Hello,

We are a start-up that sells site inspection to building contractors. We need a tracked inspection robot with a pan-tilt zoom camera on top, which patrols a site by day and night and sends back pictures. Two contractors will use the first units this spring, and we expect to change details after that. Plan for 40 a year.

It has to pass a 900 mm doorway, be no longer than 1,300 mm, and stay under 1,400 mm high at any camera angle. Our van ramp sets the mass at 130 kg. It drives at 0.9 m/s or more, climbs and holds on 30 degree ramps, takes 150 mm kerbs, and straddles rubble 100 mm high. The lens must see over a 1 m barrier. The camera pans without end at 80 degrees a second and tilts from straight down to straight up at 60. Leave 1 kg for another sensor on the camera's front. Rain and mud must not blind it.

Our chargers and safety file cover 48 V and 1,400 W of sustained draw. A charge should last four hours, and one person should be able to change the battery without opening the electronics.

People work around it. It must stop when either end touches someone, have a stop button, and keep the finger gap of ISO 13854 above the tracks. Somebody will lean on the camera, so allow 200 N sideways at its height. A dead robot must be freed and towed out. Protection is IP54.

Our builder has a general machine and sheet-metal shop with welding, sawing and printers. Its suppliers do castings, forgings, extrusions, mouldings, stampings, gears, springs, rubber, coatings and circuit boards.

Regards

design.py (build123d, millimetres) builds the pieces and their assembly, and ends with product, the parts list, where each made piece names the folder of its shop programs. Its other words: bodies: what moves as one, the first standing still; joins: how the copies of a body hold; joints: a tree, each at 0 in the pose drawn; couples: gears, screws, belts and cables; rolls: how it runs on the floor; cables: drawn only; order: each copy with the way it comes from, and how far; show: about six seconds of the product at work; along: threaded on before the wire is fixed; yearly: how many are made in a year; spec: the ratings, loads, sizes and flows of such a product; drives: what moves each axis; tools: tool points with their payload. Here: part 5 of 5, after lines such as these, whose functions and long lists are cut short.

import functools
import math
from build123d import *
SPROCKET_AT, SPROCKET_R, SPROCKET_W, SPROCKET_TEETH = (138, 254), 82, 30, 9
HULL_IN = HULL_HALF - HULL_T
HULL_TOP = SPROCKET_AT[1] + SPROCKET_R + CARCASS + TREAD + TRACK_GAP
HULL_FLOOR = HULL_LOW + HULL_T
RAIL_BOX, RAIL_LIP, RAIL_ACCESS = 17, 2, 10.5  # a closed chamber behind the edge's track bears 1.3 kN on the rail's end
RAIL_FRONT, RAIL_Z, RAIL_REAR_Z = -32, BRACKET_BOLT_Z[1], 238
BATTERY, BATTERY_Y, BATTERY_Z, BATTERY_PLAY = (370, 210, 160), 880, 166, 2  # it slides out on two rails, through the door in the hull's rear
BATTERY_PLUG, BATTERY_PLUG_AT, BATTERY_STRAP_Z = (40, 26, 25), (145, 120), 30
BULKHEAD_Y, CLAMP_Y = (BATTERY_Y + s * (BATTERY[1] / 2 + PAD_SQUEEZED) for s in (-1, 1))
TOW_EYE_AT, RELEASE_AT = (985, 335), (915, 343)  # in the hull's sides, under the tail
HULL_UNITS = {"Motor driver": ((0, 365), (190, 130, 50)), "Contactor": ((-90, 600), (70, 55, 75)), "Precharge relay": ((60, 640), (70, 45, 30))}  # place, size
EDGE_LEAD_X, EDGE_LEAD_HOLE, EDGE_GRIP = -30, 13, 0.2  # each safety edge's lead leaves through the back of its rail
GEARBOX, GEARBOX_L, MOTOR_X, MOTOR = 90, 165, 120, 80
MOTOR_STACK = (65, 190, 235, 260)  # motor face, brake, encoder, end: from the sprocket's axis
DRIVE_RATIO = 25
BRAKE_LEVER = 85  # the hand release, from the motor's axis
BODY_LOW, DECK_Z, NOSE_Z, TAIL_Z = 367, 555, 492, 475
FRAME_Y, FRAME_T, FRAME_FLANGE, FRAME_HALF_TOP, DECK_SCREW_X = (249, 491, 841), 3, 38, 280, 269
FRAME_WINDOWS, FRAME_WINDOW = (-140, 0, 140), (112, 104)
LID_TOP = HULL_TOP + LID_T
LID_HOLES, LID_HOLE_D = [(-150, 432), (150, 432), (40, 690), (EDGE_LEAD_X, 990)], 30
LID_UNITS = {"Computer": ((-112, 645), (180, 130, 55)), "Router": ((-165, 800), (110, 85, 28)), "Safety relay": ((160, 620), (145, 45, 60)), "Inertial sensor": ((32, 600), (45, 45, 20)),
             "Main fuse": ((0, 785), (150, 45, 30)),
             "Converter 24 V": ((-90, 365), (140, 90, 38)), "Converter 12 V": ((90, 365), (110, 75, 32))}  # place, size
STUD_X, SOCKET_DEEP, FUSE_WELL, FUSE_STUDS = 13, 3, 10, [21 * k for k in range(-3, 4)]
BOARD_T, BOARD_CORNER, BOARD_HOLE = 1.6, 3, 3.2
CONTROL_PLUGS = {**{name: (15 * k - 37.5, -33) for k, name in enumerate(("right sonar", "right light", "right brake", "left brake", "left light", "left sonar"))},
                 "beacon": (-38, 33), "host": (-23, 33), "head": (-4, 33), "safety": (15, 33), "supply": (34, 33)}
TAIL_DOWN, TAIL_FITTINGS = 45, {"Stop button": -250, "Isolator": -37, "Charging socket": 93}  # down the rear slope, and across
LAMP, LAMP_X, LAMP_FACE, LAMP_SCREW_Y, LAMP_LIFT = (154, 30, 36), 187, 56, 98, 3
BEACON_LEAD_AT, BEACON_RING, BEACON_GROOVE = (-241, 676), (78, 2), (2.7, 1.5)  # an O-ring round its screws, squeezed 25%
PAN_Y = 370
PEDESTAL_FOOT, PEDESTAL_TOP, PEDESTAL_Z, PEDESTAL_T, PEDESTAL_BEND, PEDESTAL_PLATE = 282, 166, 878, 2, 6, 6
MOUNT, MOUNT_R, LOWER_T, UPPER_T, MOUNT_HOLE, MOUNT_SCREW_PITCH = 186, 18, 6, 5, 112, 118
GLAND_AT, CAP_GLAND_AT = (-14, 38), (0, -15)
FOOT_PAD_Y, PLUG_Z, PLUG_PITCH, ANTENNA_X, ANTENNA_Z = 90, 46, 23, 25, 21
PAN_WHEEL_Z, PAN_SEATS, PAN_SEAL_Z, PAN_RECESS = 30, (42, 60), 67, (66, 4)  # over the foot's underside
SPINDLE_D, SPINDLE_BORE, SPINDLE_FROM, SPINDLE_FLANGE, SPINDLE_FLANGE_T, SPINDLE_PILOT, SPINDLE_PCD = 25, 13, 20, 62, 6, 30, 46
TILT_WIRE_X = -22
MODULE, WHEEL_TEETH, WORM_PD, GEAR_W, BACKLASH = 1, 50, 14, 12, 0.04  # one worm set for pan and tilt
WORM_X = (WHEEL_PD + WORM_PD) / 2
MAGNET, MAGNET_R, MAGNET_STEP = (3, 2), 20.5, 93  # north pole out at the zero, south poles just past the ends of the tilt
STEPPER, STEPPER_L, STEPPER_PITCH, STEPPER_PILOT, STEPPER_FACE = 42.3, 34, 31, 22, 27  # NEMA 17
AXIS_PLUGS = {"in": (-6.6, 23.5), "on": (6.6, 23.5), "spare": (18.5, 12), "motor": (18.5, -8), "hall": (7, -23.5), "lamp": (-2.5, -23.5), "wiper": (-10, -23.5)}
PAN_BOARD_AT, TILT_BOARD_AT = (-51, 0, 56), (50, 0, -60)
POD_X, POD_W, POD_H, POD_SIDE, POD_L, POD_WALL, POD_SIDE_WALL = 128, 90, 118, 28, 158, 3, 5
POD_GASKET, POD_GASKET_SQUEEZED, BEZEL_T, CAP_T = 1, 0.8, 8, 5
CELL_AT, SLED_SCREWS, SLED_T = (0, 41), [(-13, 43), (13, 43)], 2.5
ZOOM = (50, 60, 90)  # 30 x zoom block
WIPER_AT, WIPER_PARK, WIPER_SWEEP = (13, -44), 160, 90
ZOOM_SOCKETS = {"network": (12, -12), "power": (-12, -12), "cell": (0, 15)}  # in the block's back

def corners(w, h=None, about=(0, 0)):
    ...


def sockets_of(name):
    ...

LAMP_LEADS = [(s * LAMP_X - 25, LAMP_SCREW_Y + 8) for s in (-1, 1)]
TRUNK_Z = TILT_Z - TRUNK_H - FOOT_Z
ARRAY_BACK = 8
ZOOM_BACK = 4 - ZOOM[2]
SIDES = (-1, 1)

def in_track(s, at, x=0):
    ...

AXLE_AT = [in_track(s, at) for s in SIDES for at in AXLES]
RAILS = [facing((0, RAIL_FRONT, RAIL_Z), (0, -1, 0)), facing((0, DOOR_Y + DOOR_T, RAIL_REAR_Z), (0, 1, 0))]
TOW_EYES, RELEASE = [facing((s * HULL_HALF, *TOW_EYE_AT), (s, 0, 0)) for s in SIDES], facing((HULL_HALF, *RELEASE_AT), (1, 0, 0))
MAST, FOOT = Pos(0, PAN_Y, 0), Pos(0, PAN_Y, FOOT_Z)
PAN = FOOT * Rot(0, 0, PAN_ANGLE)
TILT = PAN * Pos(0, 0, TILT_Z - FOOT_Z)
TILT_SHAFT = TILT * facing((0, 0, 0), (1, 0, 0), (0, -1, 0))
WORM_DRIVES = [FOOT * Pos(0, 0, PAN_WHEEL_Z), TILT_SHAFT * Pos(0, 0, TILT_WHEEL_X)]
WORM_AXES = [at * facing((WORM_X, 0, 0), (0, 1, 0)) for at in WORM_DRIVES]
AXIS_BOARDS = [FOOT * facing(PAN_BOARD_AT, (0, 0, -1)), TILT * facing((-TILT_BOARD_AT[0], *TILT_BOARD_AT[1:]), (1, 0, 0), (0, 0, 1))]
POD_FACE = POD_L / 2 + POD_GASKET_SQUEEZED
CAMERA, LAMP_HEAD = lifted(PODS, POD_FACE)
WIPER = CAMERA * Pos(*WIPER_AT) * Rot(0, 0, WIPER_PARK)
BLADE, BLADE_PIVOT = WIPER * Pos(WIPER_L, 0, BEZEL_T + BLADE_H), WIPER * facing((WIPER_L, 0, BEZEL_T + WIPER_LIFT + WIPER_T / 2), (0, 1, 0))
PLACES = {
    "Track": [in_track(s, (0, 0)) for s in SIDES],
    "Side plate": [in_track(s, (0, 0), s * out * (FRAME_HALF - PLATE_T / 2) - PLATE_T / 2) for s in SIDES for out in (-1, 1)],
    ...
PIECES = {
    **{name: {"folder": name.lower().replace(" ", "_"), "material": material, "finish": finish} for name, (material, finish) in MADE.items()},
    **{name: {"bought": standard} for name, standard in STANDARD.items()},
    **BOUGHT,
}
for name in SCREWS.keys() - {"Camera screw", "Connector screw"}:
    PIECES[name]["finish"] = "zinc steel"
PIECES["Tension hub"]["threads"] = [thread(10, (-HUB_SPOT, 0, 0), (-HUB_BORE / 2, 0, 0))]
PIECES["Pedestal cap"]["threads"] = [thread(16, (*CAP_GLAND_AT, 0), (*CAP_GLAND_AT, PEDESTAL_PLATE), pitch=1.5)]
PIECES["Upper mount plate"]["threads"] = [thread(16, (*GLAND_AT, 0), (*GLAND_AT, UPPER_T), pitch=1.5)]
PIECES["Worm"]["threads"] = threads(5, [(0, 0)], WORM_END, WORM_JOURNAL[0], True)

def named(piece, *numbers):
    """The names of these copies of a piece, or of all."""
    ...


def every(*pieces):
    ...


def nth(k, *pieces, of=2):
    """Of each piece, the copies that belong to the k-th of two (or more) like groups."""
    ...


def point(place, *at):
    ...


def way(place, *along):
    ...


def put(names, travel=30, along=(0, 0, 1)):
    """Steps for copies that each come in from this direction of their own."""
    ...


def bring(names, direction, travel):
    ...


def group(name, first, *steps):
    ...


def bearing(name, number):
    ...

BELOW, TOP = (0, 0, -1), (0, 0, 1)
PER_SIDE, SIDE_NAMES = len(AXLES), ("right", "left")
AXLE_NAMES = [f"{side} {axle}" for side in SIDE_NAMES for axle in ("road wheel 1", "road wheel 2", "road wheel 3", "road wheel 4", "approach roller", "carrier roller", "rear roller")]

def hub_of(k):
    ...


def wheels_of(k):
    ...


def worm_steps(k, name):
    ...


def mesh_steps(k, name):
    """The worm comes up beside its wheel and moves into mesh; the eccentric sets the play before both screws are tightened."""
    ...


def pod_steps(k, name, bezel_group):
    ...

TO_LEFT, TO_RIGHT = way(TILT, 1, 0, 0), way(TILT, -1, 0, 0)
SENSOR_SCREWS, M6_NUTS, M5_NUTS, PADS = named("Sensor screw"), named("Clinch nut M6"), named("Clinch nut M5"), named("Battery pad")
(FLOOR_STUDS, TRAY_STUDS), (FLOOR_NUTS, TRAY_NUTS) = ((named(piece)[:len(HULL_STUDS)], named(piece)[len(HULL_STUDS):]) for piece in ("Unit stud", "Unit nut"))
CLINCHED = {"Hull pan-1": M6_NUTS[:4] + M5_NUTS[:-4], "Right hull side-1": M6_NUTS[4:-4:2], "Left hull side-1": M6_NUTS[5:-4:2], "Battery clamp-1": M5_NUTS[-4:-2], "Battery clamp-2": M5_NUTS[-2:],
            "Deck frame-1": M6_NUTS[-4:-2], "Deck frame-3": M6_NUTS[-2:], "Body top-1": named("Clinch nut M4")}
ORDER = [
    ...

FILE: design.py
    *group("lid", ["Hull lid-1"], put(TRAY_STUDS, 15, BELOW), put(named("Hull seal"), 15, BELOW), put(every("Lid seal", "Lid grommet"), 10), put(every(*LID_UNITS, "Standoff"), 12), put(TRAY_NUTS + nth(0, "Control screw"), 12),
           put(named("Control board"), 10), put(nth(1, "Control screw"), 8)),
    *bring(["@lid"], TOP, 30), *bring(["@Deck frame-1 with nuts", "Deck frame-2", "@Deck frame-3 with nuts"], TOP, 100), *put(named("Lid screw"), 20),
    *group("pedestal", ["Pedestal ring-1"], put(["Pedestal half-1"], 150, (0, -1, 0)), bring(["Pedestal cap-1"], (0, 1, 0), 100), put(["Pedestal half-2"], 150, (0, -1, 0)), put(["Gland-2"], 10)),
    *group("body", ["Body top-1"], put(named("Clinch nut M4"), 5), bring(named("Right body side"), (-1, 0, 0), 80), bring(named("Left body side"), (1, 0, 0), 80),
           *[bring([half], BELOW, 40) for half in named("Body rim")], put(every("Deck grommet", "Pedestal grommet", "Port cap"), 10),
           put(every("Sonar", "Start button", *TAIL_FITTINGS, "Whip"), 55), [{"put": [nut], "path": [[0, 40, 0], [-s * 40, 0, 0], [0, 0, -70]]} for s, nut in zip(SIDES, named("Panel nut"))], put(named("Panel nut")[2:], 52), put(named("Camera gasket"), 10, BELOW), put(named("Front camera"), 20, BELOW), put(named("Camera screw"), 10),
           *[put(nth(k, "Light bar", "Light reflector", "Light lens"), 20) for k in (0, 1)], put(named("Beacon ring"), 10), put(every("Beacon base", "Beacon dome"), 20), put(every("Whip nut", "Light screw", "Beacon screw"), 15),
           bring(["@pedestal"], TOP, 20), put(named("Deck beam"), 190, BELOW), put(named("Pedestal screw"), 12)),
    *bring(["@body"], TOP, 200), *put(named("Deck washer"), 10), *put(named("Deck screw"), 15),
    *group("mount", ["Lower mount plate-1"], put(named("Damper"), 10), put(named("Damper screw"), 15)),
    *put(every("Mount collar", "Mount spacer"), 10), *bring(["@mount"], TOP, 10), *put(named("Mount screw"), 50),
    *worm_steps(0, "pan drive"), *worm_steps(1, "tilt drive"),

    *group("tilt shaft", ["Tilt shaft-1"], put(["Head key-2"], 6), put(["Worm wheel-2"], 85), put(nth(1, "Magnet"), 5, BELOW), put(named("Tilt sleeve"), 70)),
    *group("right shell", ["Right shell-1"], bring(bearing("Head", 3), TO_LEFT, 80), bring(["Axis board-2"], TO_LEFT, 60), put(nth(1, "Board screw"), 10)),
    *group("tilt sensor", ["Tilt sensor stay-1"], put(["Hall switch-2"], 10), put(SENSOR_SCREWS[3:4], 10)),
    *group("turning housing", ["Left shell-1"], bring(bearing("Head", 4), TO_RIGHT, 80), bring(["@tilt shaft"], TO_RIGHT, 100), put(["Spindle circlip-2"], 35), mesh_steps(1, "tilt drive"), bring(["@tilt sensor"], TO_RIGHT, 110), put(SENSOR_SCREWS[4:], 10),
           bring(named("Shell dowel"), TO_RIGHT, 12), put(named("Pan spindle"), 10, BELOW), put(named("Spindle screw"), 16)),
    *group("camera", ["Camera sled-1"], put(named("Zoom block"), 10, (0, -1, 0)), put(nth(1, "Sled screw"), 8)),
    *group("camera front", ["Camera bezel-1"], put(named("Camera glass"), 10), put(every("Light cell", "Wiper stop"), 12), put(every("Wiper motor", "Wiper shaft"), 20, BELOW), bring(["@camera"], way(CAMERA, *BELOW), 50), put(nth(0, "Sled screw"), 8)),
    *group("wiper", ["Wiper arm-1"], put(named("Blade holder"), 10, BELOW), put(named("Blade pin"), 10), put(named("Wiper blade"), 10, BELOW)),
    *group("lamp front", ["Lamp bezel-1"], put(named("Lamp glass"), 10), put(named("Lamp array"), 10, BELOW), put(named("Array screw"), 15)),
    *group("pan sensor", ["Pan sensor stay-1"], put(named("Stem grommet"), 8), put(["Hall switch-1"], 10), put(SENSOR_SCREWS[:1], 10)),
    *group("head", ["Head foot-1"], put(bearing("Head", 2), 25), bring(named("Pan seal"), TOP, 15), put(named("Head connector"), 18), put(named("Connector screw"), 10),
           bring(["@turning housing"], TOP, 70), put(bearing("Head", 1), 50, BELOW), put(named("Pan sleeve"), 45, BELOW), put(["Head key-1"], 6), put(["Worm wheel-1"], 40, BELOW), put(nth(0, "Magnet"), 5, BELOW), put(["Spindle circlip-1"], 30, BELOW),
           put(every("Slip ring", "Slip ring stem"), 45, BELOW), put(named("Slip ring screw"), 8), mesh_steps(0, "pan drive"), bring(["@pan sensor"], BELOW, 30), put(SENSOR_SCREWS[1:3], 10),
           put(["Axis board-1"], 60), put(nth(0, "Board screw"), 10),
           # the housing is still open: the slip ring's leads are plugged in, and the pods' leads laid through the tilt shaft, before it is shut
           bring(named("Shell gasket"), TO_RIGHT, 100), bring(named("Seam spacer"), TO_RIGHT, 10), bring(["@right shell"], TO_RIGHT, 100), put(named("Shell screw"), 75), put(named("Tilt seal"), 30, BELOW),
           pod_steps(0, "camera pod", "camera front"), bring(["@wiper"], way(CAMERA, *TOP), 40), put(named("Wiper nut"), 30), pod_steps(1, "lamp pod", "lamp front"),
           put(named("Foot ring"), 10, BELOW)),
    *group("foot plate", ["Upper mount plate-1"], put(["Gland-1"], 10)),
    # both glands' nuts face up, and are tightened on the pedestal's leads as each plate is laid; the leads are plugged into the head as it comes down
    *bring(["@foot plate"], TOP, 30), *bring(["@head"], TOP, 40),
    *[{"put": [name], "path": [[0, 0, 22], [*p, 0]]} for piece in ("Foot washer", "Foot screw") for name, p in zip(named(piece), corners(2 * MOUNT))], *put(every("Thin antenna", "Flat antenna"), 30),
    *put(named("Hatch gasket"), 10), *put(named("Hatch"), 10), *put(named("Hatch screw"), 10),
    # the battery goes in last, and nothing is live until its plug is mated
    *group("door", ["Battery door-1"], put(named("Door gasket"), 10, BELOW), put(["Hull grommet-2"], 10), bring([f"@{clamp} with nuts" for clamp in named("Battery clamp")], (0, -1, 0), 10), put(PADS[4:], 8),
           put(["Bumper rail-2"], 20), put(nth(1, "Rail screw"), 35), bring(["Safety edge-2"], (1, 0, 0), 640)),
    *bring(named("Battery"), (0, 1, 0), 270), *bring(["@door"], (0, 1, 0), 100), *put(named("Door screw"), 15),
]

WORM_PIECES = ("Worm", "Worm set screw", "Worm nut", "Worm bearing inner", "Stepper shaft")
BODIES = {
    "chassis": ["Hull pan-1"],
    **{f"{side} sprocket": nth(k, "Drive shaft", "Drive bearing inner", "Drive key", "Seal sleeve", "Sprocket hub", "Sprocket", "Sprocket plate", "Sprocket screw", "End screw", "Gearbox output") for k, side in enumerate(SIDE_NAMES)},
    **{f"{side} rotor": nth(k, "Motor rotor") for k, side in enumerate(SIDE_NAMES)},
    **{name: nth(k, "Axle", "Wheel bearing inner", "Wheel screw", of=len(AXLE_NAMES)) + wheels_of(k) for k, name in enumerate(AXLE_NAMES)},
    "pan worm": nth(0, *WORM_PIECES),
    "turning housing": every("Pan spindle", "Spindle screw", "Pan sleeve", "Slip ring", "Slip ring screw", "Left shell", "Right shell", "Shell gasket", "Seam spacer", "Shell dowel", "Shell screw", "Tilt seal", "Tilt sensor stay")
    + nth(0, "Head bearing inner", "Worm wheel", "Head key", "Magnet", "Spindle circlip")
    + nth(1, "Head bearing outer", "Worm cradle", "Cradle pivot", "Cradle eccentric", "Cradle screw", "Worm bearing outer", "Cradle circlip", "Stepper", "Stepper screw", "Hall switch", "Sensor screw", "Axis board", "Board screw"),
    "tilt worm": nth(1, *WORM_PIECES),
    "camera and lamp": every("Tilt shaft", "Tilt sleeve", "Tilt flange", "Flange screw", "Flange set screw", "Pod", "Stop pin", "Wiper stop", "Pod gasket", "Pod cap", "Pod screw", "Camera bezel", "Camera glass", "Light cell", "Camera sled", "Zoom block",
                             "Sled screw", "Wiper motor", "Lamp bezel", "Lamp glass", "Lamp array", "Array screw", "Sunshield", "Shield spacer", "Shield screw") + nth(1, "Head bearing inner", "Worm wheel", "Head key", "Magnet", "Spindle circlip"),
    "wiper": every("Wiper shaft", "Wiper arm", "Wiper nut"),
    "wiper blade": every("Blade holder", "Blade pin", "Wiper blade"),
}


def hinge(name, on, moves, place, along=TOP, **more):
    return {"name": name, "type": "hinge", "on": on, "moves": moves, "at": point(place, 0, 0, 0), "axis": way(place, *along), **more}


JOINTS = [
    *[hinge(f"{side} track", "chassis", f"{side} sprocket", in_track(s, SPROCKET_AT)) for s, side in zip(SIDES, SIDE_NAMES)],
    *[hinge(f"{side} rotor", "chassis", f"{side} rotor", at) for side, at in zip(SIDE_NAMES, PLACES["Drive motor"])],
    *[hinge(name, "chassis", name, at) for name, at in zip(AXLE_NAMES, AXLE_AT)],
    hinge("pan", "chassis", "turning housing", PAN * Pos(0, 0, PAN_SEATS[1])),
    hinge("pan worm", "chassis", "pan worm", WORM_AXES[0]),
    hinge("tilt", "turning housing", "camera and lamp", TILT_SHAFT, range=[-90, 90]),
    hinge("tilt worm", "turning housing", "tilt worm", WORM_AXES[1]),
    hinge("wiper", "camera and lamp", "wiper", WIPER, BELOW, range=[0, WIPER_SWEEP]),
    hinge("blade", "wiper", "wiper blade", BLADE_PIVOT, range=[-0.5, 0.5], holds_by="load"),  # the glass sets it
]
COUPLES = [
    *[{"follows": f"{side} rotor", "drive": f"{side} track", "ratio": DRIVE_RATIO, "between": nth(k, "Motor rotor", "Gearbox output"), "unit": True} for k, side in enumerate(SIDE_NAMES)],
    *[{"follows": name, "drive": f"{SIDE_NAMES[side]} track", "between": [wheels_of(k)[0], f"Sprocket-{side + 1}"], "belt": f"Track-{side + 1}"} for k, name in enumerate(AXLE_NAMES) for side in [k // PER_SIDE]],
    *[{"follows": f"{axis} worm", "drive": axis, "ratio": -WHEEL_TEETH, "between": nth(k, "Worm", "Worm wheel")} for k, axis in enumerate(("pan", "tilt"))],
]


def joined(how, firsts, seconds):
    """Pairs in order; one second copy serves all the firsts, or several in equal shares."""
    return [[a, seconds[k * len(seconds) // len(firsts)], how] for k, a in enumerate(firsts)]


HULL_SIDES = every("Right hull side", "Left hull side")
JOINS = [
    # MIG fillets in the hull, those round the cross bars on its inside; TIG corner seams, ground flush, in the body and the pedestal
    *[[side, piece, "weld"] for side in HULL_SIDES for piece in every("Hull pan", "Bulkhead", "Cross bar")],
    *[[rail, piece, "weld"] for rail in named("Battery rail") for piece in every("Hull pan", "Bulkhead")],
    *joined("weld", every("Right body side", "Left body side", "Body rim"), ["Body top-1"]), *joined("weld", named("Body rim"), every("Right body side", "Left body side")),
    *[[half, piece, "weld"] for half in named("Pedestal half") for piece in every("Pedestal ring", "Pedestal cap")], [*named("Pedestal half"), "weld"],
    ["Pedestal ring-1", "Body top-1", "glue"], ["Bumper rail-2", "Battery door-1", "glue"],  # each is bedded in polyurethane sealant, and four screws carry it
    *[[nut, sheet, "press"] for sheet, nuts in CLINCHED.items() for nut in nuts], *joined("press", FLOOR_STUDS, ["Hull pan-1"]), *joined("press", TRAY_STUDS, ["Hull lid-1"]),
    *joined("press", named("Wheel bearing outer"), [hub_of(k) for k in range(len(AXLE_NAMES))]), *joined("press", named("Wheel bearing inner"), named("Axle")),
    *joined("press", named("Drive bearing outer"), named("Drive housing")), *joined("press", named("Drive bearing inner"), named("Drive shaft")), *joined("press", named("Drive seal"), named("Drive housing")),
    *joined("press", named("Head bearing outer", 1, 2) + named("Pan seal"), ["Head foot-1"]), *joined("press", named("Head bearing inner", 1, 2), ["Pan spindle-1"]),
    *joined("press", named("Head bearing outer", 3, 4), every("Right shell", "Left shell")), *joined("press", named("Tilt seal"), every("Right shell", "Left shell")),
    *joined("press", named("Worm bearing outer"), named("Worm cradle")), *joined("press", named("Shell dowel"), ["Left shell-1"]),
    *joined("glue", named("Magnet"), named("Worm wheel")), *joined("glue", every("Camera glass", "Light cell"), ["Camera bezel-1"]), ["Lamp glass-1", "Lamp bezel-1", "glue"], ["Wiper blade-1", "Blade holder-1", "glue"],
    *joined("press", named("Wiper stop"), ["Camera bezel-1"]), *joined("press", named("Stop pin"), named("Pod")),
    ["Stem grommet-1", "Pan sensor stay-1", "press"], *joined("glue", every("Lid seal", "Hull seal"), ["Hull lid-1"]), *joined("glue", PADS[:4], ["Bulkhead-1"]), *joined("glue", PADS[4::2] + PADS[5::2], named("Battery clamp")),
    ["Door gasket-1", "Battery door-1", "glue"],
    *joined("press", named("Safety edge"), named("Bumper rail")),
]

# ---------------------------------------------------------------- electrics
# 48 V, 60 A: battery, with its own 80 A fuse > main fuse > isolator > contactor > motor driver > both motors (28 A peak each, 4 mm2; 10 mm2 up to the driver); their encoders and Hall sensors go to the driver, which takes CAN from the computer
# 48 V, 2.5 A: the precharge relay bridges the contactor with 22 ohms for a second before it closes, and so fills the driver's capacitors
# 48 V, 10 A: isolator > fuse block > both converters. 54.6 V, 10 A: charging socket > 15 A fuse > battery
# 24 V, 10 A: converter > control board > light bars (0.75 A each), beacon, ultrasonic sensors and the head (0.8 A), each through a fuse of its own; converter > safety relay
# 24 V through the safety relay: DRIVE (1 A), for the pan, tilt and wiper motors; and, delayed, the contactor's coil and SAFE, for both brakes (0.5 A each; a Zener diode lets them set in 30 ms)
# The stop button cuts DRIVE and orders the driver's quick stop, at 2 m/s2; 0.6 s later the relay takes the driver's torque off, opens the contactor and sets the brakes. The computer is told at once
# The start button resets the relay, if the contactor's mirror contact says that it has opened and the brake release is home
# A safety edge stops and inhibits only its own direction at the driver, so that the robot can back off; if the lead is cut, the relay drops
# An edge's 9 mm of travel stops 0.2 m/s (4 mm in 20 ms, 3 mm of braking): the computer keeps to that in reverse, and within 1.5 m of what the ultrasonic sensors or the driving camera see. Downhill, by the inertial sensor, it keeps to 0.5 m/s
# 12 V, 5 A: converter > computer (with the driving camera and the inertial sensor) and router (whip and both head antennas)
# Only the power leads have a cable for each pole; the others are cables of several cores, and the glands have inserts with a hole for each
# Head: 24 V, DRIVE and RS-485 > pan board (pan stepper 1.3 A peak, Hall sensor, service connector) > slip ring > tilt board (tilt stepper, Hall sensor, camera with its daylight sensor, infrared lamp, wiper); Ethernet > slip ring > camera
# The tilt board's bridge drives the wiper from one stop pin to the other at no more than 0.1 A, and ends each wipe against the pin beside the window, wherever the motor's thread has left it
RED, BLUE, GREY, CORD = "red rubber", "blue rubber", "grey rubber", "black rubber"
LOFT_Z, BILGE_Z = 471, HULL_TOP - 26  # the harness lies over the electronics, through the windows of the deck frames; in the hull it lies under the lid


def cable(d, finish, *route, body="chassis"):
    """Straight runs through the points of the route, bent at 3.5 diameters; a body's name in the route holds for the points after it."""
    stops = []
    for stop in route:
        if isinstance(stop, str):
            body = stop
        else:
            stops.append((body, Vector(stop)))
    through = []
    for k, (body, p) in enumerate(stops):
        legs = [(q - p) * sign for sign, (_, q) in ((-1, stops[max(k - 1, 0)]), (1, stops[min(k + 1, len(stops) - 1)])) if (q - p).length]
        if len(legs) == 1 or legs[0].get_angle(legs[1]) < 2:
            through.append((body, p, legs[0]))
        else:
            back = min(3.5 * d * math.tan(math.radians(legs[0].get_angle(legs[1]) / 2)), *(leg.length * (0.8 if at_end else 0.49) for leg, at_end in zip(legs, (k == 1, k == len(stops) - 2))))
            through += [(body, p + leg.normalized() * back * sign, leg) for sign, leg in zip((-1, 1), legs)]
    return {"d": d, "finish": finish, "through": [[body, [round(v, 1) for v in p], [round(v, 3) for v in leg.normalized()]] for body, p, leg in through]}


def via(place, *points):
    return [point(place, *p) for p in points]


def socket(unit, k, out=30):
    x, y, z = sockets_of(unit)[k]
    return via(PLACES[unit][0], (x, y + SOCKET_DEEP, z), (x, y - out, z))


def behind(piece, depth, k=0, out=24):
    return via(PLACES[piece][k], (0, 0, -depth), (0, 0, -depth - out))


def control_plug(name):
    return via(PLACES["Control board"][0], (*CONTROL_PLUGS[name], BOARD_T), (*CONTROL_PLUGS[name], 30))


def axis_plug(k, name, out=20, pin=0):
    return via(AXIS_BOARDS[k] * Pos(pin, 0, 0), (*AXIS_PLUGS[name], BOARD_T), (*AXIS_PLUGS[name], out))


def lid_hole(k, dx, dy, z):
    x, y = LID_HOLES[k]
    return [(x + dx, y + dy, z), (x + dx, y + dy, LID_TOP + 30)]


def aloft(level, start, end):
    """From the start up to its own level of the harness, through the frames, and down to the end."""
    (xa, ya, za), (xb, yb, zb), z = start[-1], end[-1], LOFT_Z + 3 * level
    webs = sorted((y + FRAME_FLANGE / 2 for y in FRAME_Y if min(ya, yb) < y + FRAME_FLANGE / 2 < max(ya, yb)), reverse=yb < ya)
    crossings = []
    for y in webs:
        x = xa + (xb - xa) * (y - ya) / (yb - ya)
        middle = min(FRAME_WINDOWS, key=lambda w: abs(w - x))
        crossings.append((middle + max(-34, min(34, x - middle)), y, z))
    over = lambda p: [(*p[:2], z)] if abs(p[2] - z) > 40 else []
    straight = lambda stub: stub[:-1] if over(stub[-1]) and math.dist(stub[-1][:2], stub[-2][:2]) < 0.1 else stub
    return [*straight(start), *over(start[-1]), *crossings, *over(end[-1]), *straight(end)[::-1]]


def level_with(stub, z):
    return [*stub, (*stub[-1][:2], z)]


def drive_cables(k):
    s, (y, z), x = SIDES[k], SPROCKET_AT, HULL_IN - MOTOR_X
    power, signal = socket("Motor driver", (2, 5)[k], 40), socket("Motor driver", (1, 6)[k], 22)
    brake, encoder = y + (MOTOR_STACK[1] + 15), y + (MOTOR_STACK[2] + 12)
    lever = [(y + MOTOR_STACK[2] + run, z + BRAKE_LEVER - 7) for run in (90, 0)]
    return [cable(8, CORD, *level_with(power, z), (s * (x - MOTOR / 2), power[-1][1], z)),
            cable(4.5, GREY, *level_with(signal, 205), (signal[-1][0], encoder, 205), (signal[-1][0], encoder, z), (s * (x - 29), encoder, z)),
            cable(4, CORD, *aloft(k, [(s * x, brake, z + 39), (s * x, brake, BILGE_Z), *lid_hole(k, -s * 5, 0, BILGE_Z)], control_plug(f"{SIDE_NAMES[k]} brake"))),
            cable(5, GREY, *via(RELEASE * Pos(s * 2.5, 0, 0), (0, 0, -30), (0, 0, -70)), (s * x, BULKHEAD_Y - 20, RELEASE_AT[1]), (s * x, *lever[0]), (s * x, *lever[1]))]  # Bowden cable


def deck_lead(at, height):
    return [(*at, DECK_Z + height), (*at, DECK_Z - 30)]


def mast_lead(dx, dy, *inside):
    """From inside the head's foot down through both glands, the pedestal and the deck."""
    x, y = GLAND_AT[0] + dx, GLAND_AT[1] + dy
    u, v, z = CAP_GLAND_AT[0] + dx, PAN_Y + CAP_GLAND_AT[1] + dy, PEDESTAL_Z + 41.5 + dy / 4
    return [*via(FOOT, *inside, (x, y, inside[-1][2])), (x, PAN_Y + y, z), (u, v, z), (u, v, PEDESTAL_Z - 70), (2 * dx, PAN_Y + 2 * dy, DECK_Z + 60), (2 * dx, PAN_Y + 2 * dy, DECK_Z - 25)]


def shaft_lead(d, finish, start, dy, x, *end, side=1):
    """From the turning housing in a slack loop, on the side away from its plug, into the tilt shaft, and along its bore to x."""
    hole_x = TILT_WIRE_X + math.copysign(1.2, x)
    loop = [p for p in via(TILT, (TILT_WIRE_X, side * 24 + dy, -70), (TILT_WIRE_X, side * 30 + dy, -48), (hole_x, dy, -40)) if math.dist(p, start[-1]) > 7 * d]
    return cable(d, finish, *start, *loop, "camera and lamp", *via(TILT, (hole_x, dy, -19), (hole_x, dy, 0), (x, dy, 0)), *end, body="turning housing")


CONTACTOR = PLACES["Contactor"][0]
STUD_Z, WAY_X, WAY_Z = HULL_UNITS["Contactor"][1][2], 203, 255  # the power leads run along the hull's walls
LIVE, SWITCHED = (via(CONTACTOR, (s * STUD_X, 0, STUD_Z), (s * STUD_X, 0, STUD_Z + 42)) for s in (1, -1))
ISOLATOR_IN, ISOLATOR_OUT = (via(PLACES["Isolator"][0], (x, 0, -50), (x, 0, -95)) for x in (6, -6))
BEACON_LOOP = [(x, y, DECK_Z + 22) for x, y in ((-240, 710.6), (-235, 694), (-203, 700), (-166, 692), (-163, 662), (-197, 654))]
STEM_Z, GLAND_TURN, RING_TOP = 2.2, 43, SPINDLE_FROM + 24


def to_driver(s):
    end = socket("Motor driver", 7 * (s > 0), 50)
    return [(s * WAY_X, 520, WAY_Z), (s * WAY_X, 430, WAY_Z), (s * WAY_X, 360, end[1][2]), (s * WAY_X, *end[1][1:]), *end[::-1]]


def from_fuse(k, z):
    return level_with([point(PLACES["Main fuse"][0], FUSE_STUDS[k], 0, LID_UNITS["Main fuse"][1][2] - FUSE_WELL)], z)


def power_way(dx, dy, high, low):
    """Down through the middle of the lid."""
    x, y = LID_HOLES[2]
    return [(x + dx, y + dy, high), (x + dx, y + dy, low)]


def to_battery(s):
    """Over the battery, and down to the plug on its back."""
    x, y, z = point(PLACES["Battery"][0], BATTERY_PLUG_AT[0] + 9 * s, (BATTERY[1] + BATTERY_PLUG[1]) / 2, BATTERY_PLUG_AT[1] + BATTERY_PLUG[2])
    return [(x, y, BILGE_Z), (x, y, z)]


def to_camera(name):
    """Out of the tilt shaft, back past the zoom block's side, and forward into its socket."""
    x, y = ZOOM_SOCKETS[name]
    return via(CAMERA, (ZOOM[0] / 2 + 3, y, -ZOOM[2] - 40), (x, y, -ZOOM[2] - 40), (x, y, ZOOM_BACK + SOCKET_DEEP))


def linked(start, end):
    return [start[0], start[1], (end[1][0], start[1][1], end[1][2]), end[0]]


DOOR_LOOP = [(EDGE_LEAD_X + dx, y, z) for dx, y, z in ((0, 997, RAIL_REAR_Z), (0, 997, BILGE_Z), (-110, 997, BILGE_Z), (-110, 945, BILGE_Z), (0, 945, BILGE_Z))]  # slack for taking the door off
CABLES = [
    cable(7, RED, *from_fuse(4, 460), *power_way(5, 5, 460, BILGE_Z), *to_battery(-1)),
    cable(7, CORD, *from_fuse(6, 475), *power_way(5, -5, 475, BILGE_Z), *to_battery(1)),
    cable(7, RED, *from_fuse(2, ISOLATOR_IN[1][2]), *ISOLATOR_IN[::-1]),
    cable(7, RED, *ISOLATOR_OUT, (-52, 785, ISOLATOR_OUT[1][2]), *power_way(-5, 5, ISOLATOR_OUT[1][2], 270), (*LIVE[0][:2], 270), LIVE[0]),
    cable(5, RED, *ISOLATOR_OUT, (-46, 850, 445), *from_fuse(0, 445)[::-1]),
    cable(7, RED, *SWITCHED, *to_driver(-1)),
    cable(7, CORD, *from_fuse(5, 490), *power_way(-5, -5, 490, WAY_Z), *to_driver(1)),
    cable(6, CORD, *from_fuse(3, 455), (40, 862, 455), *behind("Charging socket", 30, out=50)[::-1]),
    cable(6, CORD, *aloft(2, from_fuse(1, 425), socket("Converter 24 V", 3))),
    cable(5, CORD, *linked(socket("Converter 24 V", 2, 32), socket("Converter 12 V", 0))),
    *[cable(3, RED, *level_with(socket("Precharge relay", k), 232 + 6 * k), (*stud[0][:2], 232 + 6 * k), stud[0]) for k, stud in enumerate((LIVE, SWITCHED))],
    cable(4, CORD, *aloft(1, [*level_with(socket("Precharge relay", 2), BILGE_Z), *lid_hole(1, 0, 7, BILGE_Z)], socket("Safety relay", 9))),
    *drive_cables(0), *drive_cables(1),
    cable(4.5, GREY, *aloft(3, [*level_with(socket("Motor driver", 3), BILGE_Z), *lid_hole(0, -5, 0, BILGE_Z)], socket("Computer", 0, 24))),
    cable(4.5, GREY, *aloft(2, [*level_with(socket("Motor driver", 4), BILGE_Z), *lid_hole(1, 0, -7, BILGE_Z)], socket("Safety relay", 7))),
    cable(4, GREY, *aloft(6, socket("Computer", 5, 24), socket("Safety relay", 8))),
    cable(3, CORD, *aloft(2, [*via(RELEASE * Pos(0, 3, 0), (0, 0, -30), (0, 0, -70)), *lid_hole(3, 7, 0, BILGE_Z)], socket("Safety relay", 10))),
    cable(4, CORD, *aloft(4, [*via(CONTACTOR, (0, -26, 40), (0, -70, 40), (0, -70, 170)), *lid_hole(0, 0, 7, HULL_FLOOR + 170)], socket("Safety relay", 6))),
    cable(5, CORD, *aloft(5, [point(RAILS[0], EDGE_LEAD_X, 0, RAIL_BOX), (EDGE_LEAD_X, 60, RAIL_Z), (EDGE_LEAD_X, 60, BILGE_Z), *lid_hole(1, 5, 0, BILGE_Z)], socket("Safety relay", 5))),
    cable(5, CORD, *aloft(0, [point(RAILS[1], EDGE_LEAD_X, 0, RAIL_BOX), *DOOR_LOOP, *lid_hole(3, 0, 0, BILGE_Z)], socket("Safety relay", 4))),
    cable(5, CORD, *aloft(7, behind("Stop button", 47), socket("Safety relay", 3))),
    cable(4, CORD, *aloft(8, behind("Start button", 34), socket("Safety relay", 2))),
    cable(4, CORD, *aloft(9, socket("Converter 24 V", 1), socket("Safety relay", 0))),
    cable(4, CORD, *aloft(10, control_plug("safety"), socket("Safety relay", 1))),
    cable(6, CORD, *aloft(11, socket("Converter 24 V", 0), control_plug("supply"))),
    cable(4, CORD, *aloft(12, socket("Converter 12 V", 1), socket("Computer", 1, 24))),
    cable(4, CORD, *aloft(13, socket("Converter 12 V", 2), socket("Router", 0, 24))),
    cable(4.5, BLUE, *aloft(14, socket("Computer", 2, 24), socket("Router", 1, 24))),
    cable(4, GREY, *aloft(15, socket("Computer", 4, 24), control_plug("host"))),
    cable(4, GREY, *linked(socket("Computer", 6, 28), socket("Inertial sensor", 0))),
    cable(4, GREY, *aloft(4, behind("Front camera", 34), socket("Computer", 3, 24))),
    cable(2, CORD, *aloft(16, behind("Whip", 10, out=45), socket("Router", 5, 24))),
    *[cable(4, GREY, *aloft(k, behind("Sonar", 24, k, 40), control_plug(f"{side} sonar"))) for k, side in enumerate(SIDE_NAMES)],
    *[cable(5, CORD, *aloft(3 + k, [(at[0], LAMP_FACE + LAMP[1], DECK_Z + 22), *deck_lead(at, 22)], control_plug(f"{side} light"))) for k, (side, at) in enumerate(zip(SIDE_NAMES, LAMP_LEADS))],
    cable(5, CORD, *aloft(5, [*BEACON_LOOP, *deck_lead(BEACON_LEAD_AT, 22)], control_plug("beacon"))),
    # up the pedestal
    cable(4.5, CORD, *aloft(6, [axis_plug(0, "in")[0], *mast_lead(-2.4, 0, (PAN_BOARD_AT[0] + AXIS_PLUGS["in"][0], -AXIS_PLUGS["in"][1], 10), (-50, GLAND_AT[1], 10), (-50, GLAND_AT[1], GLAND_TURN))], control_plug("head"))),
    cable(3, BLUE, *aloft(7, mast_lead(2.4, 0, (0, 4, STEM_Z), (0, 18, STEM_Z), (-42, 18, STEM_Z), (-42, 44, STEM_Z), (-42, 44, GLAND_TURN)), socket("Router", 2, 24))),
    *[cable(2, CORD, *aloft(8 + k, mast_lead(1, s * 3.4, (s * ANTENNA_X, 12 - FOOT_PAD_Y, ANTENNA_Z), (s * ANTENNA_X, -58, ANTENNA_Z), (-34 + s * 1.5, -32, 12), (-34 + s * 1.5, 36, 12), (-34 + s * 1.5, 36, GLAND_TURN - 5)), socket("Router", 3 + k, 24))) for k, s in enumerate(SIDES)],
    # in the head's foot
    cable(3, CORD, *axis_plug(0, "on", PAN_BOARD_AT[2] - STEM_Z), *via(FOOT, (-22, 0, STEM_Z), (-4, 0, STEM_Z))),
    cable(3, GREY, *via(FOOT, (0, 14 - FOOT_PAD_Y, PLUG_Z), (0, -60, PLUG_Z), (-26, -45, 34)), *axis_plug(0, "spare", 22)[::-1]),
    cable(3, GREY, *via(WORM_DRIVES[0], (WORM_X - STEPPER / 2, 54, 4), (-22, 54, 4)), *axis_plug(0, "motor", 22)[::-1]),
    cable(2, GREY, *via(WORM_DRIVES[0], (-5, -MAGNET_R - 1, -13), (-30, -MAGNET_R - 1, -13)), *axis_plug(0, "hall", 39)[::-1]),
    # over the slip ring
    cable(3, CORD, *via(PAN, (-2, 0, RING_TOP), (-2, 0, TRUNK_Z + 22)), *axis_plug(1, "in", 28)[::-1], body="turning housing"),
    cable(3, GREY, *via(WORM_DRIVES[1], (WORM_X, 54, -STEPPER / 2), (WORM_X, 54, -40)), *axis_plug(1, "motor")[::-1], body="turning housing"),
    cable(2, GREY, *via(WORM_DRIVES[1], (-5, -MAGNET_R - 1, -13), (-36, -MAGNET_R - 1, -13), (-42, 50, -45)), *axis_plug(1, "hall")[::-1], body="turning housing"),
    shaft_lead(3, BLUE, via(PAN, (2, 0, RING_TOP), (2, 0, TRUNK_Z + 22)), -2.6, -POD_X + ZOOM[0] / 2 + 3, *to_camera("network")),
    shaft_lead(2, CORD, axis_plug(1, "on"), 0, -POD_X + ZOOM[0] / 2 + 3, *to_camera("power")),
    *[shaft_lead(1, core, axis_plug(1, "wiper", pin=0.75 * s), 2.8 + s * 0.9, -POD_X + ZOOM[0] / 2 + 3 + s, point(CAMERA, ZOOM[0] / 2 + 3 + s, WIPER_AT[1] + 3, -POD_FACE),
                 *via(CAMERA * Pos(4 * s, 0, 0), (*WIPER_AT, -60), (*WIPER_AT, -40)), side=-1)
      for s, core in zip(SIDES, (CORD, RED))],
    cable(1.4, GREY, *via(CAMERA, (*CELL_AT, 0), (*CELL_AT, -45), (0, ZOOM[1] / 2 + 8, -ZOOM[2] - 6), (*ZOOM_SOCKETS["cell"], -ZOOM[2] - 6), (*ZOOM_SOCKETS["cell"], ZOOM_BACK + SOCKET_DEEP)), body="camera and lamp"),
    shaft_lead(2, CORD, axis_plug(1, "lamp"), 0, POD_X, point(LAMP_HEAD, 0, 0, -ARRAY_BACK), side=-1),
]

product = {
    "name": "Tracked site inspection robot",
    "yearly": 40,
    "pieces": PIECES,
    "bodies": BODIES,
    "joins": JOINS,
    "joints": JOINTS,
    "couples": COUPLES,
    "drives": [
        *[{"joint": f"{side} track", "by": nth(k, "Drive motor", "Motor rotor"), "rated": 40, "peak": 80, "speed": 720, "brake": True} for k, side in enumerate(SIDE_NAMES)],
        # in microsteps the stepper gives 0.18 N m at rest, 0.13 at 500 rpm (tilt) and 0.085 at 670 rpm (pan), through a self-locking 50:1 worm at 0.45
        {"joint": "pan", "by": nth(0, "Stepper", "Stepper shaft"), "rated": 1.9, "peak": 4, "speed": 80},
        {"joint": "tilt", "by": nth(1, "Stepper", "Stepper shaft"), "rated": 2.9, "peak": 4, "speed": 60},
        {"joint": "wiper", "by": every("Wiper motor", "Wiper shaft"), "rated": 0.2, "peak": 0.3, "speed": 180},
    ],
    "tools": [{"on": "Camera bezel-1", "at": point(CAMERA, 0, 0, BEZEL_T), "payload_kg": 1}],
    "rolls": {"along": [0, -1, 0], "wheels": [[AXLE_NAMES[k], wheels_of(k)[0]] for k in (1, 1 + PER_SIDE)], "driven_by": AXLE_NAMES[1]},
    "cables": CABLES,
    "order": ORDER,
    "show": [
        {"move": {"right track": 360, "left track": 360}, "seconds": 1.5},
        {"move": {"pan": -75, "tilt": 25}, "seconds": 1.2},
        {"move": {"pan": 120, "tilt": -70}, "seconds": 2},
        {"move": {"pan": 0, "tilt": 0, "wiper": WIPER_SWEEP}, "seconds": 1.3},
        {"move": {"wiper": 0, "right track": 0, "left track": 0}, "seconds": 1.5},
    ],
    "spec": {"grams": 130000, "volts": 48, "watts": 1400, "run_hours": 4, "ip": 54},
}
